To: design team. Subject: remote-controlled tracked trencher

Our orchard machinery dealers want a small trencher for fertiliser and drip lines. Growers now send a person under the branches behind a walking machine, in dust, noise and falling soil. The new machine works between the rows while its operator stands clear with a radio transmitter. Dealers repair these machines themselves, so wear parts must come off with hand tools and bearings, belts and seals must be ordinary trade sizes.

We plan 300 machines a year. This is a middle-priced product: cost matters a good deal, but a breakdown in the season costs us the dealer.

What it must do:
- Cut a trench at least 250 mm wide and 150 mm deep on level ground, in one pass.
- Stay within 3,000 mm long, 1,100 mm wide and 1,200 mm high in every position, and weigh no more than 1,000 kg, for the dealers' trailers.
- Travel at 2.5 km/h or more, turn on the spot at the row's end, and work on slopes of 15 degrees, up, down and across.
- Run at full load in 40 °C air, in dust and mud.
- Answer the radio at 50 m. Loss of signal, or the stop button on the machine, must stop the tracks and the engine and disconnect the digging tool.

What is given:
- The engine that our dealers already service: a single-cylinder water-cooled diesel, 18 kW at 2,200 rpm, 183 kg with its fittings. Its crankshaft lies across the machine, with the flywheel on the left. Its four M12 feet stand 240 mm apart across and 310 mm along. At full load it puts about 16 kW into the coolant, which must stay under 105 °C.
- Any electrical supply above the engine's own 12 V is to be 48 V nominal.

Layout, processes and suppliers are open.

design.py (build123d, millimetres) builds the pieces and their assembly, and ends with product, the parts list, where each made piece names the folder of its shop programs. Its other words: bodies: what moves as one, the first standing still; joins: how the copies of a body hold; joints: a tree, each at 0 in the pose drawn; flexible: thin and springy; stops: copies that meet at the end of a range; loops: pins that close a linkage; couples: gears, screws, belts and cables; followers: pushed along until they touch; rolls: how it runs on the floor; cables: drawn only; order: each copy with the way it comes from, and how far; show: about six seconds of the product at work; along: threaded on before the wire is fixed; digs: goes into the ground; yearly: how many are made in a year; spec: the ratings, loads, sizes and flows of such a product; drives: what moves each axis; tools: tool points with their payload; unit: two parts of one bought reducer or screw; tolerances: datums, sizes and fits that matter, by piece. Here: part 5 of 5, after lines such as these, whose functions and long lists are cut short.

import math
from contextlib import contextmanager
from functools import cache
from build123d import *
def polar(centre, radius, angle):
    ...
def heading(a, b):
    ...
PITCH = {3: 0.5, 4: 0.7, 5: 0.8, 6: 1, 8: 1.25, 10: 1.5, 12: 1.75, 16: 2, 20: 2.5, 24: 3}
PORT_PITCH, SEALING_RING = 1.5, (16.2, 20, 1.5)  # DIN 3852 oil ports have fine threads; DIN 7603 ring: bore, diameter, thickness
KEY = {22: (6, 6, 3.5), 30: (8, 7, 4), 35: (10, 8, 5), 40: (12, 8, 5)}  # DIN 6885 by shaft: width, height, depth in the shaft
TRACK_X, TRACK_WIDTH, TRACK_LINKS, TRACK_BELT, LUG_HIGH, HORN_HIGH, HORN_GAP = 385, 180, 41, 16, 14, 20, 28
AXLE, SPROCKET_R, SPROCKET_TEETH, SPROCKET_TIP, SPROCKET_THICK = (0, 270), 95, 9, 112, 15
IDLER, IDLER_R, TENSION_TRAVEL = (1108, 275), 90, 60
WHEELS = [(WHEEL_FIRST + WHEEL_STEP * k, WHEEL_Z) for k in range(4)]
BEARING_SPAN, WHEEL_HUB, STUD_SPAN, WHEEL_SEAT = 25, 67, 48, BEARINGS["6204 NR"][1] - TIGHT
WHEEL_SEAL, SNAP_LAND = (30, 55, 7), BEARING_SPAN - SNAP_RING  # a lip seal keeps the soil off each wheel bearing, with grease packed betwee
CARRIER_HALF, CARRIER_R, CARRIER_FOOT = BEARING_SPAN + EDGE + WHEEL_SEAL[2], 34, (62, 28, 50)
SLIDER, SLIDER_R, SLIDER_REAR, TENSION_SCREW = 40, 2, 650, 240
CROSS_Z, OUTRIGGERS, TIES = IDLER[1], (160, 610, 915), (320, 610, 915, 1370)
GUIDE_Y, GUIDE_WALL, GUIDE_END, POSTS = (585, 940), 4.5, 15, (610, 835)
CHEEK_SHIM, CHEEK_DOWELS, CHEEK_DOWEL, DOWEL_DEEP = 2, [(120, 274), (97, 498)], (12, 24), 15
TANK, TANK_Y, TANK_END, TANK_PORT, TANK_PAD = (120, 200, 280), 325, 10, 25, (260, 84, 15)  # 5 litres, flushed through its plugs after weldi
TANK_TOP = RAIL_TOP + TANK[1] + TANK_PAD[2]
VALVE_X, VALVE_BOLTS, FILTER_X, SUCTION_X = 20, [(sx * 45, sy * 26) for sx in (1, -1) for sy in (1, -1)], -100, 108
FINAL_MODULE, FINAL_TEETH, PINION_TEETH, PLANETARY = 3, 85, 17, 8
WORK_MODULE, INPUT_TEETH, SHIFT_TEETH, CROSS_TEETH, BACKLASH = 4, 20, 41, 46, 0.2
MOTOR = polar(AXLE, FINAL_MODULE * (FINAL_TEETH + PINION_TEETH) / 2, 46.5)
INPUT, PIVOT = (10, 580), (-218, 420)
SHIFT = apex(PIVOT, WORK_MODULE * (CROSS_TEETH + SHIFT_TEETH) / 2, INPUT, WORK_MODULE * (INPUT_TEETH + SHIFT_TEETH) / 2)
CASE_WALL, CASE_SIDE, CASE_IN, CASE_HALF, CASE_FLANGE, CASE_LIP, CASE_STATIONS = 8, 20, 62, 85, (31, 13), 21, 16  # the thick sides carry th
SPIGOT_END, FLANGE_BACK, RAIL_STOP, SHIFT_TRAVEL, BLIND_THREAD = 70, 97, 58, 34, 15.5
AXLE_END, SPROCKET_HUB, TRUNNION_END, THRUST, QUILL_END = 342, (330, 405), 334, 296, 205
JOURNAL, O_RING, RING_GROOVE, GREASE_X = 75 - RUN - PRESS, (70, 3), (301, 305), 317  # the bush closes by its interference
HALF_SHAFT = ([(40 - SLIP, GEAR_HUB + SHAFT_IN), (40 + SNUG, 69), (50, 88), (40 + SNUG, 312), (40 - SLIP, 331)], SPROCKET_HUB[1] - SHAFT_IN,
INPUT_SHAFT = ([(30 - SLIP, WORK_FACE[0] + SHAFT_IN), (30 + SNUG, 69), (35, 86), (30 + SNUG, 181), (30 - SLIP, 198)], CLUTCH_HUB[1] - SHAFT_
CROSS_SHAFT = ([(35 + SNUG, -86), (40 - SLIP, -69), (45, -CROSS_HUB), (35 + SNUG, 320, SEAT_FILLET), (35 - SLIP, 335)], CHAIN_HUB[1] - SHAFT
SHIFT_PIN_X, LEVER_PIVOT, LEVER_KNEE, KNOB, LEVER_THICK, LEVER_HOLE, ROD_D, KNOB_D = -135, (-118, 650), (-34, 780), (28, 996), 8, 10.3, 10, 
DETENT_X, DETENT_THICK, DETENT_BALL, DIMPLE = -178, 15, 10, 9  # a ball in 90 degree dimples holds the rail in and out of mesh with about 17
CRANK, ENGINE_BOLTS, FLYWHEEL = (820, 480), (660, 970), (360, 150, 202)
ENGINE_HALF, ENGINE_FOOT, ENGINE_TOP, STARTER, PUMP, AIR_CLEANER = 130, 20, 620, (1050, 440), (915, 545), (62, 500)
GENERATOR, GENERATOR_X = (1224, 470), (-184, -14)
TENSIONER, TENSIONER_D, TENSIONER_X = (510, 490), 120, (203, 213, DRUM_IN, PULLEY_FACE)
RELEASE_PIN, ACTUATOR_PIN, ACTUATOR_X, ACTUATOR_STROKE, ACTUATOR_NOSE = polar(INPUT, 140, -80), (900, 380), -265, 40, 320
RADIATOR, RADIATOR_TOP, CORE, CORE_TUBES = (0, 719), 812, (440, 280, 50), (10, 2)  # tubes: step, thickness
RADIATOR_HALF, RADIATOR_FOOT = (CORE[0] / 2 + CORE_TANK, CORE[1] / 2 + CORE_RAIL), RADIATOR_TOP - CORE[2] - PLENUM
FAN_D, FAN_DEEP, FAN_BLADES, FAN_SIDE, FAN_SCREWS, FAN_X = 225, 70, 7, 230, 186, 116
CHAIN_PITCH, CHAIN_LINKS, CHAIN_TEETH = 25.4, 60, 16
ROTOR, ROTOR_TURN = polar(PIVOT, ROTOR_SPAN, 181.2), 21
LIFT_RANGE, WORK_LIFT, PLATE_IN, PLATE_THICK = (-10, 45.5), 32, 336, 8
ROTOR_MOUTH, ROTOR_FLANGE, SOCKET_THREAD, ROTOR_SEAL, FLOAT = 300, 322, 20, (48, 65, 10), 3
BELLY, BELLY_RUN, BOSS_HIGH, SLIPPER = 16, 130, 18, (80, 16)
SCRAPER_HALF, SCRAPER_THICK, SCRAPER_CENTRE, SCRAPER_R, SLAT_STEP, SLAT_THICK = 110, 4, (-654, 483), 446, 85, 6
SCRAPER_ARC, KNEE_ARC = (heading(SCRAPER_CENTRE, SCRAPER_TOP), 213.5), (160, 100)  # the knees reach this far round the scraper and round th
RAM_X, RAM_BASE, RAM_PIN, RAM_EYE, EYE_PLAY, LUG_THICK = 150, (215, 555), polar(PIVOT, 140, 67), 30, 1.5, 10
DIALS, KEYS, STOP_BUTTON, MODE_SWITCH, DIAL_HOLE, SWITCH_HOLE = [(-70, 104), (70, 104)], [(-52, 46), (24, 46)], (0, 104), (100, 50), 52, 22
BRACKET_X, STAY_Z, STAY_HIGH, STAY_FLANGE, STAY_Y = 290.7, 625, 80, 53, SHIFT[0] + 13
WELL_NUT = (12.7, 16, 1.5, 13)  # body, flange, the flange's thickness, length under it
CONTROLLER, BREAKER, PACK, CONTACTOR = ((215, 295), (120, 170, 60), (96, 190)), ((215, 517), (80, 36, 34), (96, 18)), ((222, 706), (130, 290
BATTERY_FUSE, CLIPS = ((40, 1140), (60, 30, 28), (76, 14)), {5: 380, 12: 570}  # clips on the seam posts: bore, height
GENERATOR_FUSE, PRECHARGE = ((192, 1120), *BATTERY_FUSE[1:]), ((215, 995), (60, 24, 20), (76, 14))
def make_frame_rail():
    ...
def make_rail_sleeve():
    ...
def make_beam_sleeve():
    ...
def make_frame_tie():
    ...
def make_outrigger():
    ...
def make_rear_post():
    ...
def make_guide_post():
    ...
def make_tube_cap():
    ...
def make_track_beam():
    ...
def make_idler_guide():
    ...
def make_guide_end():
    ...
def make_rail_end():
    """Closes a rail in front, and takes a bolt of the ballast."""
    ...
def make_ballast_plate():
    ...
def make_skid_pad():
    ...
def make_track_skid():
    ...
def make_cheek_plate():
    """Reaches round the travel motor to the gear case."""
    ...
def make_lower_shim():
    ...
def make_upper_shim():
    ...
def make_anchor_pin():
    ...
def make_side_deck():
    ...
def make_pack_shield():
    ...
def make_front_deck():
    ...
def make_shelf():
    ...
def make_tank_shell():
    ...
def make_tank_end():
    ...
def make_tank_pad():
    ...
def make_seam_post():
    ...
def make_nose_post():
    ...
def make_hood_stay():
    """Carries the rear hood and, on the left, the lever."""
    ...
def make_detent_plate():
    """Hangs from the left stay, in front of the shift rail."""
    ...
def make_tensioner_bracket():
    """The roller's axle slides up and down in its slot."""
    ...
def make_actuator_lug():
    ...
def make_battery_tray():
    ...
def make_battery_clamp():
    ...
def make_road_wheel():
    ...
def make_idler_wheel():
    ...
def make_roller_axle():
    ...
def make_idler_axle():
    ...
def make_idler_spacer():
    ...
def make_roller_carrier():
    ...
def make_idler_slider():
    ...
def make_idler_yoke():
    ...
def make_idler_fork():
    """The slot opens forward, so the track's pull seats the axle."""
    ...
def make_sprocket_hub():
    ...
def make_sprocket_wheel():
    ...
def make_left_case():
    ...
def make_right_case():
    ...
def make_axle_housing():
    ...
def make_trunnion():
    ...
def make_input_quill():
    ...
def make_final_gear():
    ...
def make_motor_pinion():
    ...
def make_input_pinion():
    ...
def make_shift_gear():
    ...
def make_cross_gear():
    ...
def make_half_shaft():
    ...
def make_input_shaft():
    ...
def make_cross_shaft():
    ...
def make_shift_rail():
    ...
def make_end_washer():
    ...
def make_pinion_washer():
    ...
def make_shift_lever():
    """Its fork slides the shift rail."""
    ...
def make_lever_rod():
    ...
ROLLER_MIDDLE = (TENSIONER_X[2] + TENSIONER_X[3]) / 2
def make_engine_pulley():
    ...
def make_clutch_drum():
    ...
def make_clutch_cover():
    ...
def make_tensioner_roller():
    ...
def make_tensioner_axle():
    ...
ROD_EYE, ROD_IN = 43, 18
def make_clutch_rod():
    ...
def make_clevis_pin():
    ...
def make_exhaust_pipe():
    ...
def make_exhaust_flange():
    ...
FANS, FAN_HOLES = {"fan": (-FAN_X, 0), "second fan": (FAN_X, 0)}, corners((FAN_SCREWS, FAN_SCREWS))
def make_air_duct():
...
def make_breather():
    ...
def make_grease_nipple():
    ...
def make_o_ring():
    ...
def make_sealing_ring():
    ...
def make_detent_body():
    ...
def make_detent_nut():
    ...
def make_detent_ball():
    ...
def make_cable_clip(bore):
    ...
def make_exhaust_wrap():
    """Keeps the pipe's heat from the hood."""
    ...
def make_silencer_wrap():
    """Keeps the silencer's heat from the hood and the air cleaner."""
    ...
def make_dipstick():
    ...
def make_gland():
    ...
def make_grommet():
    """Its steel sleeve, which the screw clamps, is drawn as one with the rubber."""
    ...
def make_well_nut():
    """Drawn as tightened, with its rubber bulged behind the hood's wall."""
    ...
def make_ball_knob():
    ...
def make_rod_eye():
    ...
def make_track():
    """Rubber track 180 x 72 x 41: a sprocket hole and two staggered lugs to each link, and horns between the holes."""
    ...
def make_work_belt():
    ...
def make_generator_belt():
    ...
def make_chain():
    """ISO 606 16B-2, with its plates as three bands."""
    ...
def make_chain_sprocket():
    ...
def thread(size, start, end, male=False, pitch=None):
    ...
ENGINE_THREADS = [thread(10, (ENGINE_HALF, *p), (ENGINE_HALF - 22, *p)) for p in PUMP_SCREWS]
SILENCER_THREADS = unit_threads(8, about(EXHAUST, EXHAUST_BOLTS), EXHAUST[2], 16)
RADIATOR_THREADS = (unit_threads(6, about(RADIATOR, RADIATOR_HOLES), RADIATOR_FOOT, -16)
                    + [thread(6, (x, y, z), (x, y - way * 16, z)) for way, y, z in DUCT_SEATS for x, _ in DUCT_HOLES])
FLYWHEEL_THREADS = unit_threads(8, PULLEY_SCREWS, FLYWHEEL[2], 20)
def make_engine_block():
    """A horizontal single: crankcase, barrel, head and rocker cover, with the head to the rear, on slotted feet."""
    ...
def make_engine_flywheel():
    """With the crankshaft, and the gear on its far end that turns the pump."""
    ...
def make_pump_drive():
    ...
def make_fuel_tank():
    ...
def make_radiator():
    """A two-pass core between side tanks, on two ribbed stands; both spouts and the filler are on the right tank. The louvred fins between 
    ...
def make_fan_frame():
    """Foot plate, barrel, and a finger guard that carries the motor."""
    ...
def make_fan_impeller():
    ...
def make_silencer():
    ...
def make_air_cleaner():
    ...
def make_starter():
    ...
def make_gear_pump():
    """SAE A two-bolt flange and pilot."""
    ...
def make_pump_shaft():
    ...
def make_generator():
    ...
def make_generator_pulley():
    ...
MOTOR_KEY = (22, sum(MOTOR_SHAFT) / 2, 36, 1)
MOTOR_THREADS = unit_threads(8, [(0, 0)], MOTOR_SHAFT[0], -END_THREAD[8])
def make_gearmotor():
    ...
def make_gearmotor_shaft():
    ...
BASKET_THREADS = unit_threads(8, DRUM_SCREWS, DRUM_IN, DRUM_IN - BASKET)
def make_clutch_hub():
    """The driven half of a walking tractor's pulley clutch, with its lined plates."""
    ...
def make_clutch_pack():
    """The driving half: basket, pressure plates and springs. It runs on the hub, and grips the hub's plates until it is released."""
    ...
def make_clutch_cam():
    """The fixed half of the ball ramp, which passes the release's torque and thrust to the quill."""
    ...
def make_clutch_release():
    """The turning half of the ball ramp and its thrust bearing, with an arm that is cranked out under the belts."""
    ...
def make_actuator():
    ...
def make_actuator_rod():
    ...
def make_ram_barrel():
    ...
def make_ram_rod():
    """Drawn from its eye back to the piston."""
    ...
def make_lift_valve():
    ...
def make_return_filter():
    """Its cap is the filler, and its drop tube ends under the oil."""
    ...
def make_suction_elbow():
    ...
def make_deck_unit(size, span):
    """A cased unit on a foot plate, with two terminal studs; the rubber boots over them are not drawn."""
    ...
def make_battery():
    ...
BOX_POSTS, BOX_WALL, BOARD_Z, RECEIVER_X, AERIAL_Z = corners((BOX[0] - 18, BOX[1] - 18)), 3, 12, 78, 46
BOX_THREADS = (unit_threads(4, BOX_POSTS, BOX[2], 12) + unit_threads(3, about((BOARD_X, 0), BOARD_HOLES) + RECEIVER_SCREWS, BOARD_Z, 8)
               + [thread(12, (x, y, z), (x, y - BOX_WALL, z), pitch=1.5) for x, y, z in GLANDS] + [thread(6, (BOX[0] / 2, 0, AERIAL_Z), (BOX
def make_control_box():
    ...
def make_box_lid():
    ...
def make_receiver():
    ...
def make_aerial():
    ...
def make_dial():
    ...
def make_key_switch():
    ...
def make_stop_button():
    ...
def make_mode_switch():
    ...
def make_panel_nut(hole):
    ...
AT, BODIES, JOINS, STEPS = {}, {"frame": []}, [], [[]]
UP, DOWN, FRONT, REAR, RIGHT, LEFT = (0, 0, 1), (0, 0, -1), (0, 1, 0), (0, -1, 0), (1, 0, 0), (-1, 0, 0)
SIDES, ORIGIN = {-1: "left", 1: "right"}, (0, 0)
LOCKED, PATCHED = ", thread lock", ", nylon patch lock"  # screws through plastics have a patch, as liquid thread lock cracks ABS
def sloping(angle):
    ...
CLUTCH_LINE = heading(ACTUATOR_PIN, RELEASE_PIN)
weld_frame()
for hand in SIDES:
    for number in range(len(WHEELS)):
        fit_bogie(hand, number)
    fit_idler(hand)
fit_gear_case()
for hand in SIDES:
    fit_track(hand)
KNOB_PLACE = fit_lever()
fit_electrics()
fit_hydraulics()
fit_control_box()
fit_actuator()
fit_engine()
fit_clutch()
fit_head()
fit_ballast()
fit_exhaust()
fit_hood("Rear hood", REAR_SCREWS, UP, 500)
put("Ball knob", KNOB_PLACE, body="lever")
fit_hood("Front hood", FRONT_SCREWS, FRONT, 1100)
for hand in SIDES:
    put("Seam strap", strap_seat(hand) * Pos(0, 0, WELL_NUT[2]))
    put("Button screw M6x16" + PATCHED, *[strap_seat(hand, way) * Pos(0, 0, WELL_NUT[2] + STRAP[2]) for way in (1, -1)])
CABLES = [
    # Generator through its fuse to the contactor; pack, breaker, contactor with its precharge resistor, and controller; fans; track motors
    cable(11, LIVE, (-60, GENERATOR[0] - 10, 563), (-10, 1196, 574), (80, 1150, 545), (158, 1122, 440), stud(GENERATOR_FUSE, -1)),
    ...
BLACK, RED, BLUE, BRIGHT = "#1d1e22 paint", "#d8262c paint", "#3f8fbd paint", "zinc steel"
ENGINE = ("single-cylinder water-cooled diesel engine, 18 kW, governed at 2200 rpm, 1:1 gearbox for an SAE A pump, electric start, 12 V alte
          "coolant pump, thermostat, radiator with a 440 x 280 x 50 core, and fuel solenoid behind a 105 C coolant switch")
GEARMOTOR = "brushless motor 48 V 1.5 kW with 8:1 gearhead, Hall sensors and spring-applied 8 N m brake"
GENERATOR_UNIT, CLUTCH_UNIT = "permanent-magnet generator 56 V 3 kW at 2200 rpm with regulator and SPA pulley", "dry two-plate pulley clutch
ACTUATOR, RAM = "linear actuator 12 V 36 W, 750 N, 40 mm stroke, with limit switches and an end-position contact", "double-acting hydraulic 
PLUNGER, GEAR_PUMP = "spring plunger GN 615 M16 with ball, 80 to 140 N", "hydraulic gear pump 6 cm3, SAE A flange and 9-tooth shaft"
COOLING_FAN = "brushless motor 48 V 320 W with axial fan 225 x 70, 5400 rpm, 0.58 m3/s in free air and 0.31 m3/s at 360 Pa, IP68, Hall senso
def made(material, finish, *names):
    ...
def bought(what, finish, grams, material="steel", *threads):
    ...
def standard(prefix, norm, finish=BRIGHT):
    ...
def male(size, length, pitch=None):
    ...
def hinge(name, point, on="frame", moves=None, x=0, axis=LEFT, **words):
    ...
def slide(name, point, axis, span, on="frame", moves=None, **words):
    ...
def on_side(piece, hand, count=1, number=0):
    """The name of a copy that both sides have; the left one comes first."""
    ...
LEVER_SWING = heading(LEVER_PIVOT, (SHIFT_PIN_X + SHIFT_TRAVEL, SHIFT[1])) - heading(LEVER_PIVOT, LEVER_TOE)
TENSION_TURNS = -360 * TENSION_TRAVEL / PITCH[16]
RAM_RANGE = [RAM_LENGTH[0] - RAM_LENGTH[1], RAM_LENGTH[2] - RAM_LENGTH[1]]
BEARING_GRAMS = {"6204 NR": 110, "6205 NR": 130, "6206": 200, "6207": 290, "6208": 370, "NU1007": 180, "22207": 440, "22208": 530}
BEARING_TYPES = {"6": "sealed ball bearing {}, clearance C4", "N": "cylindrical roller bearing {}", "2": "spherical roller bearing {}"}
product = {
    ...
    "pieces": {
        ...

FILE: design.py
        "Chain case": {**made("cast iron", BLACK, "Chain case")["Chain case"],
                       "threads": [thread(size, (x, y, z), (x, y - way * BOSS_HIGH, z), pitch=PORT_PITCH if size == 16 else None) for (x, y, z), way, size in CHAIN_BOSSES]},
        "Roller carrier": {**made("ductile iron", BLACK, "Roller carrier")["Roller carrier"],
                           "threads": [thread(10, (side * STUD_SPAN, CARRIER_FOOT[2], 0), (side * STUD_SPAN, CARRIER_FOOT[1], 0)) for side in SIDES]},
        **standard("Bolt M", "ISO4017"), **standard("Cap screw", "ISO4762"), **standard("Button screw", "ISO7380", RED), **standard("Pan screw", "ISO7045"),
        **standard("Stud", "ROD"), **standard("Nut M", "ISO4032"), **standard("Lock nut", "ISO7040"), **standard("Washer", "ISO7089", "blackened steel"),
        **standard("Wave washer", "DIN137"), **standard("Dowel", "ISO2338", "steel"), **standard("E-clip", "DIN6799"),
        "Blade bolt": {"bought": "ISO4017 M12x30", "finish": BRIGHT},
        "Tension screw": {"bought": f"ISO4017 M16x{TENSION_SCREW}", "finish": "blackened steel"},
        "Axle nut" + LOCKED: {"bought": "ISO4035 M20x1.5", "finish": "blackened steel"},
        "O-ring": {"bought": f"ORING {O_RING[0]}x{O_RING[1]}", "finish": "black rubber", "material": "rubber NBR"},
        "Cable gland": {"bought": "GLAND M12"},
        **{f"Key {KEY[d][0]}x{length}": bought(f"parallel key DIN 6885 A {KEY[d][0]} x {KEY[d][1]} x {length}", "steel", round(KEY[d][0] * KEY[d][1] * length / 135))
           for d, _, length, _ in [MOTOR_KEY, *HALF_SHAFT[2], *INPUT_SHAFT[2], *CROSS_SHAFT[2]]},
        **{f"Bearing {kind} {part}": bought(BEARING_TYPES[kind[0]].format(kind), "steel", round(grams * share))
           for kind, grams in BEARING_GRAMS.items() for part, share in (("inner", 0.3), ("outer", 0.7))},
        **{name: bought(f"shaft seal DIN 3760 {name[5:]}", "black rubber", 25, "rubber NBR") for name in AT if name.startswith("Seal ") and name != "Seal cup"},

        "Circlip 25": bought("circlip DIN 471 25 x 1.2", "blackened steel", 2, "spring steel") | {"flexible": True},
        "Circlip 80": bought("circlip DIN 472 80 x 2.5", "blackened steel", 22, "spring steel") | {"flexible": True},
        "Tube plug": bought("ribbed plug for a 32 x 4 tube", "black plastic", 5, "LDPE"),
        "Bore cap": bought("sealing cap 62 x 8", "black rubber", 25, "rubber NBR"),
        "Oil plug": bought("screw plug DIN 908 M16 x 1.5", BRIGHT, 25, "steel", male(16, 12, PORT_PITCH)),
        "Breather": bought("breather plug M16 x 1.5", BRIGHT, 30, "steel", male(16, 12, PORT_PITCH)),
        "Grease nipple": bought("grease nipple DIN 71412 A M6", BRIGHT, 3, "steel", male(6, 5.5)),
        "Sealing ring": bought("sealing ring DIN 7603 A 16 x 20", "aluminium", 1, "aluminium"),
        "Detent nut": {"bought": "ISO4035 M16", "finish": BRIGHT},
        "Detent body": bought(PLUNGER, "blackened steel", 25, "steel", thread(16, (0, 0, 24), (0, 0, 0), True)),
        "Detent ball": bought(PLUNGER, "steel", 4, "bearing steel 100Cr6"),
        **{f"Cable clip {bore}": bought(f"rubber-lined P-clip DIN 3016 for {bore} mm", BRIGHT, 8) for bore in CLIPS},
        "Exhaust wrap": bought("woven basalt exhaust wrap tape, 3 mm thick, for 700 C", "#55504a paint", 60, "basalt cloth"),
        "Silencer wrap": bought("woven basalt exhaust wrap tape, 3 mm thick, for 700 C", "#55504a paint", 250, "basalt cloth"),
        "Dipstick": bought("breather dipstick M16 x 1.5 with ring", BLACK, 120, "steel", male(16, 14, PORT_PITCH)),
        "Grommet": bought("anti-vibration grommet 6 x 10 x 20 with steel sleeve", "black rubber", 3, "rubber EPDM"),
        "Well nut": bought("rubber well nut M6, 12.7 x 14.5, with brass thread", "black rubber", 3, "rubber EPDM", thread(6, (0, 0, -6), (0, 0, -WELL_NUT[3]))),
        "Ball knob": bought(f"ball knob {KNOB_D}, M{ROD_D}", "black plastic", 22, "bakelite", thread(ROD_D, (0, 0, 0), (0, 0, -14))),
        "Rod eye": bought("rod end M10, bore 10", BRIGHT, 75, "steel", thread(10, (ROD_EYE, 0, 0), (ROD_EYE - ROD_IN - 4, 0, 0))),
        "Track": bought(f"rubber track {TRACK_WIDTH} x 72 x {TRACK_LINKS}", "#2a2b2d rubber", 24000, "rubber"),
        "Work belt": bought("cogged V-belt XPA 2132", "black rubber", 240, "rubber CR"),
        "Generator belt": bought("cogged V-belt XPA 1120", "black rubber", 125, "rubber CR"),
        "Chain": bought(f"roller chain ISO 606 16B-2, {CHAIN_LINKS} links", "blackened steel", 8200),
        "Chain sprocket": bought(f"chain sprocket 16B-2, {CHAIN_TEETH} hardened teeth, bore 35 with two keyways", "steel", 3800),
        "Engine block": bought(ENGINE, "#2b2e33 paint", 112000, "cast iron", *ENGINE_THREADS),
        "Engine flywheel": bought(ENGINE, BLACK, 41000, "cast iron", *FLYWHEEL_THREADS),
        "Pump drive": bought(ENGINE, "steel", 1600),
        "Fuel tank": bought(ENGINE, RED, 9000),
        "Radiator": bought(ENGINE, BLACK, 8000, "aluminium", *RADIATOR_THREADS),
        "Fan frame": bought(COOLING_FAN, BLACK, 1500, "aluminium"),
        "Fan impeller": bought(COOLING_FAN, "black plastic", 380, "PA6-GF30"),
        "Silencer": bought(ENGINE, "blackened steel", 3000, "steel", *SILENCER_THREADS),
        "Air cleaner": bought(ENGINE, BLACK, 2000),
        "Starter": bought(ENGINE, BLACK, 6000),
        "Generator": bought(GENERATOR_UNIT, "#2b2e33 paint", 18000, "aluminium"),
        "Generator pulley": bought(GENERATOR_UNIT, "blackened steel", 1000),
        "Gearmotor": bought(GEARMOTOR, BLACK, 10500),
        "Gearmotor shaft": bought(GEARMOTOR, "steel", 370, "steel", *MOTOR_THREADS),
        "Clutch pack": bought(CLUTCH_UNIT, "blackened steel", 4400, "steel", *BASKET_THREADS),
        "Clutch hub": bought(CLUTCH_UNIT, "blackened steel", 2200),
        "Clutch cam": bought(CLUTCH_UNIT, "blackened steel", 600),
        "Clutch release": bought(CLUTCH_UNIT, "blackened steel", 950),
        "Actuator": bought(ACTUATOR, "#e4e0da paint", 1200, "aluminium"),
        "Actuator rod": bought(ACTUATOR, "chrome", 200, "steel", thread(10, (ACTUATOR_NOSE, 0, 0), (ACTUATOR_NOSE - ROD_IN - 4, 0, 0))),
        "Ram barrel": bought(RAM, BLACK, 2900),
        "Ram rod": bought(RAM, "chrome", 2100),
        "Gear pump": bought(GEAR_PUMP, "aluminium", 2200, "aluminium"),
        "Pump shaft": bought(GEAR_PUMP, "steel", 110),
        "Lift valve": bought("4/3 open-centre solenoid valve 12 V 30 W, on a block with 120 bar relief, 3 l/min flow regulator, 4.5:1 pilot check valves with 12:1 decompression poppets, "
                             "a 0.8 mm one-way meter-out throttle in the rod side's port, and a 20 bar port relief with make-up check on the lowering side", "#2b2e33 paint", 3400),
        "Return filter": bought("tank-top return filter M24 x 1.5 with O-ring, filler cap and drop tube", BLACK, 550, "steel", male(24, 14, PORT_PITCH)),
        "Suction elbow": bought("adjustable suction elbow M24 x 1.5 with O-ring, dip tube and strainer", BRIGHT, 380, "steel", male(24, 14, PORT_PITCH)),
        "Motor controller": bought("two-channel brushless motor controller 48 V 2 x 100 A, 120 A from the battery, with brake outputs and two fan outputs fused at 10 A", "aluminium", 1900, "aluminium"),
        "Main breaker": bought("DC circuit breaker and isolator 125 A 80 V", "black plastic", 200, "PA6-GF30"),
        "Generator fuse": bought("fuse 80 A 80 V in a covered holder", "black plastic", 70, "PA6-GF30"),
        "Precharge resistor": bought("aluminium-housed resistor 100 ohm 50 W", "aluminium", 50, "aluminium"),
        "Battery fuse": bought("fuse 15 A 32 V in a covered holder, with a through terminal for the return", "black plastic", 60, "PA6-GF30"),
        "Buffer pack": bought("high-rate LiFePO4 battery 48 V 20 Ah, 150 A peak, with protection board, 20 A charge limiter and thermistor", "#30343a plastic", 10000, "ABS"),
        "Contactor": bought("sealed contactor 200 A 80 V, coil 12 V 6 W", "black plastic", 450, "PA6-GF30"),
        "Battery": bought("lead-acid starter battery 12 V 60 Ah, EN 50342 L2", "black plastic", 15000, "PP"),
        "Control box": bought("enclosure IP65 240 x 140 x 66", "#b9bcbf plastic", 330, "ABS", *BOX_THREADS),
        "Box lid": bought("enclosure lid with gasket 240 x 140", "#b9bcbf plastic", 140, "ABS"),
        "Receiver": bought("radio receiver 2.4 GHz 5 V 0.3 W, 8 channels, with failsafe, as a set with its bound hand transmitter", "black plastic", 45, "ABS"),
        "Aerial": bought("whip aerial 2.4 GHz", "black plastic", 20, "ABS", male(6, BOX_WALL)),
        "Dial": bought("gauge 52 mm 12 V 1 W", "black plastic", 110, "ABS", male(DIAL_HOLE - 0.4, 48, 1.5)),
        "Key switch": bought("key switch 22 mm 12 V 20 A", "chrome", 60, "zinc", male(SWITCH_HOLE - 0.4, 40, 1)),
        "Stop button": bought("emergency stop button 22 mm 10 A, normally closed", "#b81c22 plastic", 50, "PA6", male(SWITCH_HOLE - 0.4, 44, 1)),
        "Mode switch": bought("rotary switch 22 mm 10 A", "black plastic", 45, "PA6", male(SWITCH_HOLE - 0.4, 36, 1)),
        **{f"Panel nut {d}": bought(f"ring nut for a {d} mm panel hole", "black plastic", 5, "PA6", thread(d - 0.4, (0, 0, 0), (0, 0, 6), pitch=pitch))
           for d, pitch in ((DIAL_HOLE, 1.5), (SWITCH_HOLE, 1))},
    },
    "bodies": BODIES,
    "joins": JOINS,
    "joints": [
        hinge("lift", PIVOT, moves="head", axis=RIGHT, range=list(LIFT_RANGE)),
        hinge("rotor", ROTOR, "head"),
        hinge("cross shaft", PIVOT),
        slide("shift rail", (0, *SHIFT), RIGHT, (0, SHIFT_TRAVEL), holds_by=["Detent ball-1", "Shift rail-1"]),
        slide("detent", (DETENT_X, STAY_Y, SHIFT[1]), FRONT, (0, 2.9)),
        hinge("shift gear", SHIFT, "shift rail"),
        hinge("lever", (STAY_Y, LEVER_PIVOT[1]), x=LEVER_PIVOT[0], axis=REAR, range=[0, LEVER_SWING], holds_by=["Wave washer M10-1", "Shift lever-1"]),
        hinge("input", INPUT), hinge("crank", CRANK), hinge("pump", PUMP, x=ENGINE_HALF),
        *[hinge(name, (RADIATOR[1], RADIATOR_FOOT - FAN_DEEP / 2), x=x, axis=UP) for name, (x, _) in FANS.items()],
        hinge("generator", GENERATOR), hinge("tensioner", TENSIONER, x=-ROLLER_MIDDLE),
        hinge("ram barrel", RAM_BASE, x=RAM_X, range=[-6, 6]),
        slide("ram rod", (RAM_X, *RAM_PIN), sloping(heading(RAM_BASE, RAM_PIN)), RAM_RANGE, "ram barrel"),
        hinge("actuator", ACTUATOR_PIN, x=ACTUATOR_X, range=[-3, 3]),
        slide("clutch", (ACTUATOR_X, *ACTUATOR_PIN), sloping(CLUTCH_LINE), (0, ACTUATOR_STROKE), "actuator", "clutch rod"),
        hinge("clutch release", INPUT, x=-QUILL_END, range=[0, 20]),
        *[joint for hand, side in SIDES.items() for joint in (
            hinge(f"{side} track", AXLE, moves=f"{side} sprocket", x=hand * TRACK_X),
            hinge(f"{side} motor", MOTOR, x=hand * CASE_HALF),
            hinge(f"{side} adjuster", (GUIDE_Y[0], CROSS_Z), x=hand * TRACK_X, axis=FRONT, range=[TENSION_TURNS, 0], pitch=PITCH[16]) | {"type": "screw"},
            slide(f"{side} slider", (hand * TRACK_X, *IDLER), FRONT, (-TENSION_TRAVEL, 0), after={f"{side} adjuster": TENSION_TURNS},
                  holds_by=[on_side("Tension screw", hand), on_side("Idler slider", hand)]),
            hinge(f"{side} idler", IDLER, f"{side} slider", x=hand * TRACK_X),
            *[hinge(f"{side} wheel {k + 1}", centre, x=hand * TRACK_X) for k, centre in enumerate(WHEELS)])],
    ],
    "stops": [
        {"joint": "shift rail", "at": 0, "between": ["Circlip 25-1", "Left case-1"]},
        {"joint": "shift rail", "at": SHIFT_TRAVEL, "between": ["Shift rail-1", "Right case-1"]},
        *[{"joint": "ram rod", "at": end, "between": ["Ram rod-1", "Ram barrel-1"]} for end in RAM_RANGE],
        *[{"joint": f"{side} slider", "at": -TENSION_TRAVEL, "between": [on_side("Idler yoke", hand), on_side("Idler guide", hand)]} for hand, side in SIDES.items()],
    ],
    "followers": [{"joint": "detent", "between": ["Detent ball-1", "Shift rail-1"], "toward": -1}],
    "loops": [
        {"between": ["ram rod", "head"], "at": [RAM_X, *RAM_PIN], "axis": list(RIGHT)},
        {"between": ["clutch rod", "clutch release"], "at": [ACTUATOR_X, *RELEASE_PIN], "axis": list(RIGHT)},
        {"between": ["lever", "shift rail"], "type": "slot", "at": [SHIFT_PIN_X, STAY_Y, SHIFT[1]], "axis": list(FRONT),
         "along": [SHIFT_PIN_X - LEVER_PIVOT[0], 0, SHIFT[1] - LEVER_PIVOT[1]]},
    ],
    "couples": [
        {"follows": "cross shaft", "drive": "rotor", "between": ["Chain sprocket-1", "Chain sprocket-2"], "belt": "Chain-1"},
        {"follows": "shift gear", "drive": "cross shaft", "ratio": -CROSS_TEETH / SHIFT_TEETH, "between": ["Shift gear-1", "Cross gear-1"]},
        {"follows": "input", "drive": "shift gear", "ratio": -SHIFT_TEETH / INPUT_TEETH, "between": ["Input pinion-1", "Shift gear-1"]},
        {"follows": "crank", "drive": "input", "between": ["Engine pulley-1", "Clutch drum-1"], "belt": "Work belt-1"},
        {"follows": "tensioner", "drive": "input", "between": ["Tensioner roller-1", "Clutch drum-1"], "belt": "Work belt-1", "crossed": True},
        {"follows": "pump", "drive": "crank", "ratio": -1, "between": ["Pump drive-1", "Engine flywheel-1"], "unit": True},
        {"follows": "generator", "drive": "crank", "between": ["Generator pulley-1", "Engine pulley-1"], "belt": "Generator belt-1"},
        *[couple for hand, side in SIDES.items() for couple in (
            {"follows": f"{side} motor", "drive": f"{side} track", "ratio": -FINAL_TEETH / PINION_TEETH, "between": [on_side("Motor pinion", hand), on_side("Final gear", hand)]},
            *[{"follows": name, "drive": f"{side} track", "between": [wheel, on_side("Sprocket wheel", hand)], "belt": on_side("Track", hand)}
              for name, wheel in [(f"{side} idler", on_side("Idler wheel", hand)), *[(f"{side} wheel {k + 1}", on_side("Road wheel", hand, 8, 2 * k)) for k in range(len(WHEELS))]]])],
    ],
    "drives": [
        *[{"joint": f"{side} track", "by": [on_side("Gearmotor", hand), on_side("Gearmotor shaft", hand)], "rated": 175, "peak": 500, "speed": 450, "brake": True}
          for hand, side in SIDES.items()],
        {"joint": "rotor", "by": ["Engine block-1", "Engine flywheel-1"], "rated": 330, "peak": 370, "speed": 2800},
        {"joint": "lift", "by": ["Ram barrel-1", "Ram rod-1"], "rated": 1500, "peak": 1800, "speed": 15, "brake": True},
        {"joint": "clutch", "by": ["Actuator-1", "Actuator rod-1"], "rated": 750, "peak": 900, "speed": 15, "brake": True},
        *[{"joint": name, "by": [f"Fan frame-{k}", f"Fan impeller-{k}"], "rated": 0.45, "peak": 0.6, "speed": 32400} for k, name in enumerate(FANS, 1)],
    ],
    "tools": [{"on": "Rotor shaft-1", "at": [0, *ROTOR], "payload_kg": 20}],  # soil that clings to the rotor
    "rolls": {"along": list(FRONT), "wheels": [[f"{side} track", on_side("Sprocket wheel", hand)] for hand, side in SIDES.items()]},
    "digs": [name for name in BODIES["rotor"] + BODIES["head"] if name.startswith(("Left blade", "Right blade", "Cutter disc", "Blade bolt", "Scraper-", "Rear slat"))]
            + [name for name in BODIES["rotor"] if name.startswith("Lock nut")],
    # 48 V rail: buffer pack (150 A peak) -> 125 A breaker, which is also the isolator -> contactor -> motor controller, which draws 120 A at most; all on 25 mm2.
    #   The generator (56 V 54 A) feeds in through its own 80 A fuse between breaker and contactor; the pack's limiter takes 20 A of it at most.
    #   A 100 ohm resistor across the contactor keeps the controller's capacitors charged, and passes too little to turn a motor.
    #   Each track motor has one cable from the controller: three phases (90 A peak), Hall sensors, and its brake, which is on when unpowered.
    #   The controller ramps the travel at 1 m/s2, and runs the radiator's two fans (6.7 A each, on a cable of its own) whenever the contactor is in.
    # 12 V rail: the engine's alternator and the starter battery -> starter (25 mm2), and -> 15 A fuse -> master key -> relay board (10 A fuse) -> receiver on 5 V.
    #   Relays: two that reverse the clutch actuator (3 A), raise coil and lower coil (2.5 A each), the engine's starter relay, and run (contactor coil and fuel solenoid).
    #   The board passes the receiver's two travel channels to the motor controller; the panel cable feeds the voltmeter and the hour meter.
    #   The second key, the mode switch and the stop button carry the current of all these loads (7.5 A at most), so the button cuts them even past a stuck relay.
    #   Only the clutch's release hangs ahead of the button: with its relays dropped, the actuator runs the clutch out.
    #   The start relay's coil is fed through the actuator's end-position contact, so the engine cranks only with the clutch out.
    #   The operator carries the receiver's transmitter, which is not drawn
    #   When the radio is lost all relays drop and the travel channels go to zero: clutch out, fuel off, drives off, brakes on. The coolant switch cuts the fuel at 105 C.
    # Oil: tank -> strainer -> gear pump -> lift valve -> both ends of the ram, and back through the return filter.
    #   Raising the head to its stop traps 120 bar on the rod side; the check valve's decompression poppet lets it off under the lowering side's 20 bar.
    # A cable of several cores is drawn as one, without its lugs, plugs and ties
    "cables": CABLES,
    "order": STEPS[0],
    "show": [
        {"move": {"rotor": 360}, "seconds": 1, "steady": True},
        {"move": {"rotor": 1080, "lift": WORK_LIFT, "roll": 400}, "seconds": 2, "steady": True},
        {"move": {"rotor": 1800, "roll": 900}, "seconds": 2, "steady": True},
        {"move": {"lift": 0, "clutch": ACTUATOR_STROKE}, "seconds": 1.5},
    ],
    "tolerances": {"together": [["Left case", "Right case"]]},
    "spec": {
        "size": [982, 2660, 1012],
        "grams": 860000,
        "volts": 48,
        "rpm": 2200,
        "hot": {"Silencer-1": 300, "Exhaust pipe-1": 300},
        "loads": [{"joint": "rotor", "newton_metres": 370}, {"joint": "lift", "newton_metres": 1800}, {"joint": "left track", "newton_metres": 500}, {"joint": "lever", "newtons": 250},
                  {"on": "Scraper-1", "newtons": 3400, "way": list(sloping(180 - WORK_LIFT)), "at": [0, *polar(SCRAPER_CENTRE, SCRAPER_R, SCRAPER_ARC[1] - 5)]},  # the tracks' rated pull
                  {"on": "Head skid-1", "newtons": 2500, "way": list(sloping(90 - WORK_LIFT))}],  # the head's weight and the ram's push
        "flows": [{"of": "hydraulic oil", "bar": 0.2, "in": [FILTER_X, TANK_Y, TANK_TOP], "out": [SUCTION_X, TANK_Y + 33, TANK_TOP + 20], "bore": 10}],
    },
}

if __name__ == "__main__":
    assembly = Compound(children=[
        *[place * make_frame_rail() for place in AT["Frame rail"]],  # Frame rail
        *[place * make_frame_tie() for place in AT["Frame tie"]],  # Frame tie
        *[place * make_rail_sleeve() for place in AT["Rail sleeve"]],  # Rail sleeve
        *[place * make_rail_end() for place in AT["Rail end"]],  # Rail end
        *[place * make_outrigger() for place in AT["Outrigger"]],  # Outrigger
        *[place * make_rear_post() for place in AT["Rear post"]],  # Rear post
        *[place * make_tube_cap() for place in AT["Tube cap"]],  # Tube cap
        *[place * make_idler_guide() for place in AT["Idler guide"]],  # Idler guide
        *[place * make_guide_end() for place in AT["Guide end"]],  # Guide end
        *[place * make_skid_pad() for place in AT["Skid pad"]],  # Skid pad
        *[place * make_track_skid() for place in AT["Track skid"]],  # Track skid
        *[place * make_cap_screw(8, 16) for place in AT["Cap screw M8x16, thread lock"]],  # Cap screw M8x16, thread lock
        *[place * make_guide_post() for place in AT["Guide post"]],  # Guide post
        *[place * make_track_beam() for place in AT["Track beam"]],  # Track beam
        *[place * make_beam_sleeve() for place in AT["Beam sleeve"]],  # Beam sleeve
        *[place * make_side_deck() for place in AT["Side deck"]],  # Side deck
        *[place * make_pack_shield() for place in AT["Pack shield"]],  # Pack shield
        *[place * make_front_deck() for place in AT["Front deck"]],  # Front deck
        *[place * make_battery_tray() for place in AT["Battery tray"]],  # Battery tray
        *[place * make_tank_shell() for place in AT["Tank shell"]],  # Tank shell
        *[place * make_tank_end() for place in AT["Tank end"]],  # Tank end
        *[place * make_tank_pad() for place in AT["Tank pad"]],  # Tank pad
        *[place * make_cheek_plate() for place in AT["Cheek plate"]],  # Cheek plate
        *[place * make_anchor_pin() for place in AT["Anchor pin"]],  # Anchor pin
        *[place * make_shelf() for place in AT["Shelf"]],  # Shelf
        *[place * make_seam_post() for place in AT["Seam post"]],  # Seam post
        *[place * make_nose_post() for place in AT["Nose post"]],  # Nose post
        *[place * make_tensioner_bracket() for place in AT["Tensioner bracket"]],  # Tensioner bracket
        *[place * make_actuator_lug() for place in AT["Actuator lug"]],  # Actuator lug
        *[place * make_roller_carrier() for place in AT["Roller carrier"]],  # Roller carrier
        *[place * make_roller_axle() for place in AT["Roller axle"]],  # Roller axle
        *[place * make_inner_ring("6204 NR") for place in AT["Bearing 6204 NR inner"]],  # Bearing 6204 NR inner
        *[place * make_outer_ring("6204 NR") for place in AT["Bearing 6204 NR outer"]],  # Bearing 6204 NR outer
        *[place * make_shaft_seal(*WHEEL_SEAL) for place in AT["Seal 30x55x7"]],  # Seal 30x55x7
        *[place * make_road_wheel() for place in AT["Road wheel"]],  # Road wheel
        *[place * make_nut(20) for place in AT["Axle nut, thread lock"]],  # Axle nut, thread lock
        *[place * make_stud(10, 85) for place in AT["Stud M10x85"]],  # Stud M10x85
        *[place * make_lock_nut(10) for place in AT["Lock nut M10"]],  # Lock nut M10
        *[place * make_idler_slider() for place in AT["Idler slider"]],  # Idler slider
        *[place * make_idler_yoke() for place in AT["Idler yoke"]],  # Idler yoke
        *[place * make_idler_fork() for place in AT["Idler fork"]],  # Idler fork
        *[place * make_idler_wheel() for place in AT["Idler wheel"]],  # Idler wheel
        *[place * make_idler_axle() for place in AT["Idler axle"]],  # Idler axle
        *[place * make_idler_spacer() for place in AT["Idler spacer"]],  # Idler spacer
        *[place * make_bolt(16, TENSION_SCREW) for place in AT["Tension screw"]],  # Tension screw
        *[place * make_nut(16) for place in AT["Nut M16"]],  # Nut M16
        *[place * make_left_case() for place in AT["Left case"]],  # Left case
        *[place * make_axle_housing() for place in AT["Axle housing"]],  # Axle housing
        *[place * make_inner_ring("6208") for place in AT["Bearing 6208 inner"]],  # Bearing 6208 inner
        *[place * make_outer_ring("6208") for place in AT["Bearing 6208 outer"]],  # Bearing 6208 outer
        *[place * make_half_shaft() for place in AT["Half shaft"]],  # Half shaft
        *[place * make_shaft_seal(55, 80, 8) for place in AT["Seal 55x80x8"]],  # Seal 55x80x8
        *[place * make_key(40, 45) for place in AT["Key 12x45"]],  # Key 12x45
        *[place * make_key(40, 56) for place in AT["Key 12x56"]],  # Key 12x56
        *[place * make_cap_screw(10, 25) for place in AT["Cap screw M10x25, thread lock"]],  # Cap screw M10x25, thread lock
        *[place * make_final_gear() for place in AT["Final gear"]],  # Final gear
        *[place * make_end_washer() for place in AT["End washer"]],  # End washer
        *[place * make_bolt(12, 30) for place in AT["Bolt M12x30, thread lock"]],  # Bolt M12x30, thread lock
        *[place * make_gearmotor() for place in AT["Gearmotor"]],  # Gearmotor
        *[place * make_gearmotor_shaft() for place in AT["Gearmotor shaft"]],  # Gearmotor shaft
        *[place * make_key(22, 36) for place in AT["Key 6x36"]],  # Key 6x36
        *[place * make_motor_pinion() for place in AT["Motor pinion"]],  # Motor pinion
        *[place * make_pinion_washer() for place in AT["Pinion washer"]],  # Pinion washer
        *[place * make_cap_screw(8, 20) for place in AT["Cap screw M8x20, thread lock"]],  # Cap screw M8x20, thread lock
        *[place * make_cap_screw(8, 25) for place in AT["Cap screw M8x25, thread lock"]],  # Cap screw M8x25, thread lock
        *[place * make_input_quill() for place in AT["Input quill"]],  # Input quill
        *[place * make_inner_ring("6206") for place in AT["Bearing 6206 inner"]],  # Bearing 6206 inner
        *[place * make_outer_ring("6206") for place in AT["Bearing 6206 outer"]],  # Bearing 6206 outer
        *[place * make_input_shaft() for place in AT["Input shaft"]],  # Input shaft
        *[place * make_shaft_seal(40, 62, 7) for place in AT["Seal 40x62x7"]],  # Seal 40x62x7
        *[place * make_key(30, 36) for place in AT["Key 8x36"]],  # Key 8x36
        *[place * make_key(30, 56) for place in AT["Key 8x56"]],  # Key 8x56
        *[place * make_input_pinion() for place in AT["Input pinion"]],  # Input pinion
        *[place * make_trunnion() for place in AT["Trunnion"]],  # Trunnion
        *[place * make_inner_ring("6207") for place in AT["Bearing 6207 inner"]],  # Bearing 6207 inner
        *[place * make_outer_ring("6207") for place in AT["Bearing 6207 outer"]],  # Bearing 6207 outer
        *[place * make_bore_cap() for place in AT["Bore cap"]],  # Bore cap
        *[place * make_cross_shaft() for place in AT["Cross shaft"]],  # Cross shaft
        *[place * make_cross_gear() for place in AT["Cross gear"]],  # Cross gear
        *[place * make_shift_rail() for place in AT["Shift rail"]],  # Shift rail
        *[place * make_shift_gear() for place in AT["Shift gear"]],  # Shift gear
        *[place * make_inner_ring("6205 NR") for place in AT["Bearing 6205 NR inner"]],  # Bearing 6205 NR inner
        *[place * make_outer_ring("6205 NR") for place in AT["Bearing 6205 NR outer"]],  # Bearing 6205 NR outer
        *[place * make_circlip() for place in AT["Circlip 25"]],  # Circlip 25
        *[place * make_dowel(10, 24) for place in AT["Dowel 10x24"]],  # Dowel 10x24
        *[place * make_right_case() for place in AT["Right case"]],  # Right case
        *[place * make_shaft_seal(45, 72, 10) for place in AT["Seal 45x72x10"]],  # Seal 45x72x10
        *[place * make_sealing_ring() for place in AT["Sealing ring"]],  # Sealing ring
        *[place * make_oil_plug() for place in AT["Oil plug"]],  # Oil plug
        *[place * make_breather() for place in AT["Breather"]],  # Breather
        *[place * make_inner_ring("NU1007") for place in AT["Bearing NU1007 inner"]],  # Bearing NU1007 inner
        *[place * make_outer_ring("NU1007") for place in AT["Bearing NU1007 outer"]],  # Bearing NU1007 outer
        *[place * make_key(35, 63) for place in AT["Key 10x63"]],  # Key 10x63
        *[place * make_shaft_seal(25, 35, 7) for place in AT["Seal 25x35x7"]],  # Seal 25x35x7
        *[place * make_o_ring() for place in AT["O-ring"]],  # O-ring
        *[place * make_lower_shim() for place in AT["Lower shim"]],  # Lower shim
        *[place * make_upper_shim() for place in AT["Upper shim"]],  # Upper shim
        *[place * make_washer(10) for place in AT["Washer M10"]],  # Washer M10
        *[place * make_dowel(*CHEEK_DOWEL) for place in AT["Dowel 12x24"]],  # Dowel 12x24
        *[place * make_sprocket_hub() for place in AT["Sprocket hub"]],  # Sprocket hub
        *[place * make_sprocket_wheel() for place in AT["Sprocket wheel"]],  # Sprocket wheel
        *[place * make_track() for place in AT["Track"]],  # Track
        *[place * make_hood_stay() for place in AT["Hood stay"]],  # Hood stay
        *[place * make_detent_plate() for place in AT["Detent plate"]],  # Detent plate
        *[place * make_cap_screw(10, 20) for place in AT["Cap screw M10x20, thread lock"]],  # Cap screw M10x20, thread lock
        *[place * make_dowel(10, 36) for place in AT["Dowel 10x36"]],  # Dowel 10x36
        *[place * make_detent_body() for place in AT["Detent body"]],  # Detent body
        *[place * make_detent_nut() for place in AT["Detent nut"]],  # Detent nut
        *[place * make_detent_ball() for place in AT["Detent ball"]],  # Detent ball
        *[place * make_shift_lever() for place in AT["Shift lever"]],  # Shift lever
        *[place * make_lever_rod() for place in AT["Lever rod"]],  # Lever rod
        *[place * make_bolt(10, 30) for place in AT["Bolt M10x30"]],  # Bolt M10x30
        *[place * make_wave_washer() for place in AT["Wave washer M10"]],  # Wave washer M10
        *[place * make_deck_unit(*CONTROLLER[1:]) for place in AT["Motor controller"]],  # Motor controller
        *[place * make_cap_screw(5, 10) for place in AT["Cap screw M5x10, nylon patch lock"]],  # Cap screw M5x10, nylon patch lock
        *[place * make_deck_unit(*BREAKER[1:]) for place in AT["Main breaker"]],  # Main breaker
        *[place * make_deck_unit(*PACK[1:]) for place in AT["Buffer pack"]],  # Buffer pack
        *[place * make_deck_unit(*CONTACTOR[1:]) for place in AT["Contactor"]],  # Contactor
        *[place * make_deck_unit(*PRECHARGE[1:]) for place in AT["Precharge resistor"]],  # Precharge resistor
        *[place * make_deck_unit(*BATTERY_FUSE[1:]) for place in AT["Battery fuse"]],  # Battery fuse
        *[place * make_deck_unit(*GENERATOR_FUSE[1:]) for place in AT["Generator fuse"]],  # Generator fuse
        *[place * make_cable_clip(5) for place in AT["Cable clip 5"]],  # Cable clip 5
        *[place * make_cap_screw(5, 8) for place in AT["Cap screw M5x8, thread lock"]],  # Cap screw M5x8, thread lock
        *[place * make_cable_clip(12) for place in AT["Cable clip 12"]],  # Cable clip 12
        *[place * make_battery() for place in AT["Battery"]],  # Battery
        *[place * make_stud(6, 225) for place in AT["Stud M6x225"]],  # Stud M6x225
        *[place * make_lock_nut(6) for place in AT["Lock nut M6"]],  # Lock nut M6
        *[place * make_battery_clamp() for place in AT["Battery clamp"]],  # Battery clamp
        *[place * make_lift_valve() for place in AT["Lift valve"]],  # Lift valve
        *[place * make_cap_screw(8, 45) for place in AT["Cap screw M8x45, thread lock"]],  # Cap screw M8x45, thread lock
        *[place * make_return_filter() for place in AT["Return filter"]],  # Return filter
        *[place * make_suction_elbow() for place in AT["Suction elbow"]],  # Suction elbow
        *[place * make_ram_barrel() for place in AT["Ram barrel"]],  # Ram barrel
        *[place * make_ram_rod() for place in AT["Ram rod"]],  # Ram rod
        *[place * make_control_box() for place in AT["Control box"]],  # Control box
        *[place * make_relay_board() for place in AT["Relay board"]],  # Relay board
        *[place * make_receiver() for place in AT["Receiver"]],  # Receiver
        *[place * make_pan_screw(3, 8) for place in AT["Pan screw M3x8"]],  # Pan screw M3x8
        *[place * make_gland() for place in AT["Cable gland"]],  # Cable gland
        *[place * make_aerial() for place in AT["Aerial"]],  # Aerial
        *[place * make_box_lid() for place in AT["Box lid"]],  # Box lid
        *[place * make_pan_screw(4, 12) for place in AT["Pan screw M4x12"]],  # Pan screw M4x12
        *[place * make_actuator() for place in AT["Actuator"]],  # Actuator
        *[place * make_actuator_rod() for place in AT["Actuator rod"]],  # Actuator rod
        *[place * make_clutch_rod() for place in AT["Clutch rod"]],  # Clutch rod
        *[place * make_nut(10) for place in AT["Nut M10"]],  # Nut M10
        *[place * make_clevis_pin() for place in AT["Clevis pin"]],  # Clevis pin
        *[place * make_e_clip() for place in AT["E-clip 8"]],  # E-clip 8
        *[place * make_engine_block() for place in AT["Engine block"]],  # Engine block
        *[place * make_fuel_tank() for place in AT["Fuel tank"]],  # Fuel tank

        *[place * make_radiator() for place in AT["Radiator"]],  # Radiator
        *[place * make_silencer() for place in AT["Silencer"]],  # Silencer
        *[place * make_starter() for place in AT["Starter"]],  # Starter
        *[place * make_air_cleaner() for place in AT["Air cleaner"]],  # Air cleaner
        *[place * make_engine_flywheel() for place in AT["Engine flywheel"]],  # Engine flywheel
        *[place * make_engine_pulley() for place in AT["Engine pulley"]],  # Engine pulley
        *[place * make_cap_screw(8, 30) for place in AT["Cap screw M8x30, thread lock"]],  # Cap screw M8x30, thread lock
        *[place * make_pump_drive() for place in AT["Pump drive"]],  # Pump drive
        *[place * make_gear_pump() for place in AT["Gear pump"]],  # Gear pump
        *[place * make_pump_shaft() for place in AT["Pump shaft"]],  # Pump shaft
        *[place * make_fan_frame() for place in AT["Fan frame"]],  # Fan frame
        *[place * make_fan_impeller() for place in AT["Fan impeller"]],  # Fan impeller
        *[place * make_cap_screw(6, 16) for place in AT["Cap screw M6x16, nylon patch lock"]],  # Cap screw M6x16, nylon patch lock
        *[place * make_duct_flange() for place in AT["Duct flange"]],  # Duct flange
        *[place * make_air_duct() for place in AT["Air duct"]],  # Air duct
        *[place * make_silencer_wrap() for place in AT["Silencer wrap"]],  # Silencer wrap
        *[place * make_washer(12) for place in AT["Washer M12"]],  # Washer M12
        *[place * make_lock_nut(12) for place in AT["Lock nut M12"]],  # Lock nut M12
        *[place * make_bolt(12, 100) for place in AT["Bolt M12x100"]],  # Bolt M12x100
        *[place * make_generator() for place in AT["Generator"]],  # Generator
        *[place * make_generator_pulley() for place in AT["Generator pulley"]],  # Generator pulley
        *[place * make_cap_screw(8, 25) for place in AT["Cap screw M8x25"]],  # Cap screw M8x25
        *[place * make_washer(8) for place in AT["Washer M8"]],  # Washer M8
        *[place * make_lock_nut(8) for place in AT["Lock nut M8"]],  # Lock nut M8
        *[place * make_generator_belt() for place in AT["Generator belt"]],  # Generator belt
        *[place * make_clutch_hub() for place in AT["Clutch hub"]],  # Clutch hub
        *[place * make_clutch_pack() for place in AT["Clutch pack"]],  # Clutch pack
        *[place * make_clutch_cam() for place in AT["Clutch cam"]],  # Clutch cam
        *[place * make_clutch_release() for place in AT["Clutch release"]],  # Clutch release
        *[place * make_clutch_drum() for place in AT["Clutch drum"]],  # Clutch drum
        *[place * make_clutch_cover() for place in AT["Clutch cover"]],  # Clutch cover
        *[place * make_cap_screw(8, 90) for place in AT["Cap screw M8x90, thread lock"]],  # Cap screw M8x90, thread lock
        *[place * make_tensioner_axle() for place in AT["Tensioner axle"]],  # Tensioner axle
        *[place * make_tensioner_roller() for place in AT["Tensioner roller"]],  # Tensioner roller
        *[place * make_washer(16) for place in AT["Washer M16"]],  # Washer M16
        *[place * make_lock_nut(16) for place in AT["Lock nut M16"]],  # Lock nut M16
        *[place * make_work_belt() for place in AT["Work belt"]],  # Work belt
        *[place * make_rod_eye() for place in AT["Rod eye"]],  # Rod eye
        *[place * make_pivot_socket() for place in AT["Pivot socket"]],  # Pivot socket
        *[place * make_pivot_bush() for place in AT["Pivot bush"]],  # Pivot bush
        *[place * make_grease_nipple() for place in AT["Grease nipple"]],  # Grease nipple
        *[place * make_left_plate() for place in AT["Left plate"]],  # Left plate
        *[place * make_wear_strip() for place in AT["Wear strip"]],  # Wear strip
        *[place * make_bolt(10, 20) for place in AT["Bolt M10x20, thread lock"]],  # Bolt M10x20, thread lock
        *[place * make_capped_housing() for place in AT["Capped housing"]],  # Capped housing
        *[place * make_housing_cap() for place in AT["Housing cap"]],  # Housing cap
        *[place * make_cap_screw(5, 16) for place in AT["Cap screw M5x16, thread lock"]],  # Cap screw M5x16, thread lock
        *[place * make_bore_clip() for place in AT["Circlip 80"]],  # Circlip 80
        *[place * make_inner_ring("22207") for place in AT["Bearing 22207 inner"]],  # Bearing 22207 inner
        *[place * make_inner_ring("22208") for place in AT["Bearing 22208 inner"]],  # Bearing 22208 inner
        *[place * make_outer_ring("22207") for place in AT["Bearing 22207 outer"]],  # Bearing 22207 outer
        *[place * make_outer_ring("22208") for place in AT["Bearing 22208 outer"]],  # Bearing 22208 outer
        *[place * make_shaft_seal(*ROTOR_SEAL) for place in AT["Seal 48x65x10"]],  # Seal 48x65x10
        *[place * make_bolt(10, 25) for place in AT["Bolt M10x25, thread lock"]],  # Bolt M10x25, thread lock
        *[place * make_rotor_shaft() for place in AT["Rotor shaft"]],  # Rotor shaft
        *[place * make_cutter_disc() for place in AT["Cutter disc"]],  # Cutter disc
        *[place * make_left_blade() for place in AT["Left blade"]],  # Left blade
        *[place * make_bolt(12, 30) for place in AT["Blade bolt"]],  # Blade bolt
        *[place * make_right_blade() for place in AT["Right blade"]],  # Right blade
        *[place * make_seal_cup() for place in AT["Seal cup"]],  # Seal cup
        *[place * make_cross_beam() for place in AT["Cross beam"]],  # Cross beam
        *[place * make_lift_lug() for place in AT["Lift lug"]],  # Lift lug
        *[place * make_beam_end() for place in AT["Beam end"]],  # Beam end
        *[place * make_beam_foot() for place in AT["Beam foot"]],  # Beam foot
        *[place * make_shroud_cheek() for place in AT["Shroud cheek"]],  # Shroud cheek
        *[place * make_shroud() for place in AT["Shroud"]],  # Shroud
        *[place * make_shroud_rib() for place in AT["Shroud rib"]],  # Shroud rib
        *[place * make_guard_hoop() for place in AT["Guard hoop"]],  # Guard hoop
        *[place * make_hoop_foot() for place in AT["Hoop foot"]],  # Hoop foot
        *[place * make_tube_plug() for place in AT["Tube plug"]],  # Tube plug
        *[place * make_scraper() for place in AT["Scraper"]],  # Scraper
        *[place * make_rear_slat() for place in AT["Rear slat"]],  # Rear slat
        *[place * make_scraper_knee() for place in AT["Scraper knee"]],  # Scraper knee
        *[place * make_open_housing() for place in AT["Open housing"]],  # Open housing
        *[place * make_right_plate() for place in AT["Right plate"]],  # Right plate
        *[place * make_head_skid() for place in AT["Head skid"]],  # Head skid
        *[place * make_bolt(12, 35) for place in AT["Bolt M12x35"]],  # Bolt M12x35
        *[place * make_lift_pin() for place in AT["Lift pin"]],  # Lift pin
        *[place * make_chain_sprocket() for place in AT["Chain sprocket"]],  # Chain sprocket
        *[place * make_chain() for place in AT["Chain"]],  # Chain
        *[place * make_chain_case() for place in AT["Chain case"]],  # Chain case
        *[place * make_chain_slipper() for place in AT["Chain slipper"]],  # Chain slipper
        *[place * make_bolt(12, 90) for place in AT["Bolt M12x90, thread lock"]],  # Bolt M12x90, thread lock
        *[place * make_nut(12) for place in AT["Nut M12"]],  # Nut M12
        *[place * make_dipstick() for place in AT["Dipstick"]],  # Dipstick
        *[place * make_ballast_plate() for place in AT["Ballast plate"]],  # Ballast plate
        *[place * make_bolt(16, 90) for place in AT["Bolt M16x90, thread lock"]],  # Bolt M16x90, thread lock
        *[place * make_exhaust_flange() for place in AT["Exhaust flange"]],  # Exhaust flange
        *[place * make_exhaust_pipe() for place in AT["Exhaust pipe"]],  # Exhaust pipe
        *[place * make_exhaust_wrap() for place in AT["Exhaust wrap"]],  # Exhaust wrap
        *[place * make_rear_hood() for place in AT["Rear hood"]],  # Rear hood
        *[place * make_grommet() for place in AT["Grommet"]],  # Grommet
        *[place * make_dial() for place in AT["Dial"]],  # Dial
        *[place * make_panel_nut(DIAL_HOLE) for place in AT["Panel nut 52"]],  # Panel nut 52
        *[place * make_key_switch() for place in AT["Key switch"]],  # Key switch
        *[place * make_panel_nut(SWITCH_HOLE) for place in AT["Panel nut 22"]],  # Panel nut 22
        *[place * make_stop_button() for place in AT["Stop button"]],  # Stop button
        *[place * make_mode_switch() for place in AT["Mode switch"]],  # Mode switch
        *[place * make_button_screw(16) for place in AT["Button screw M6x16, nylon patch lock"]],  # Button screw M6x16, nylon patch lock
        *[place * make_ball_knob() for place in AT["Ball knob"]],  # Ball knob
        *[place * make_front_hood() for place in AT["Front hood"]],  # Front hood
        *[place * make_well_nut() for place in AT["Well nut"]],  # Well nut
        *[place * make_seam_strap() for place in AT["Seam strap"]],  # Seam strap
    ])
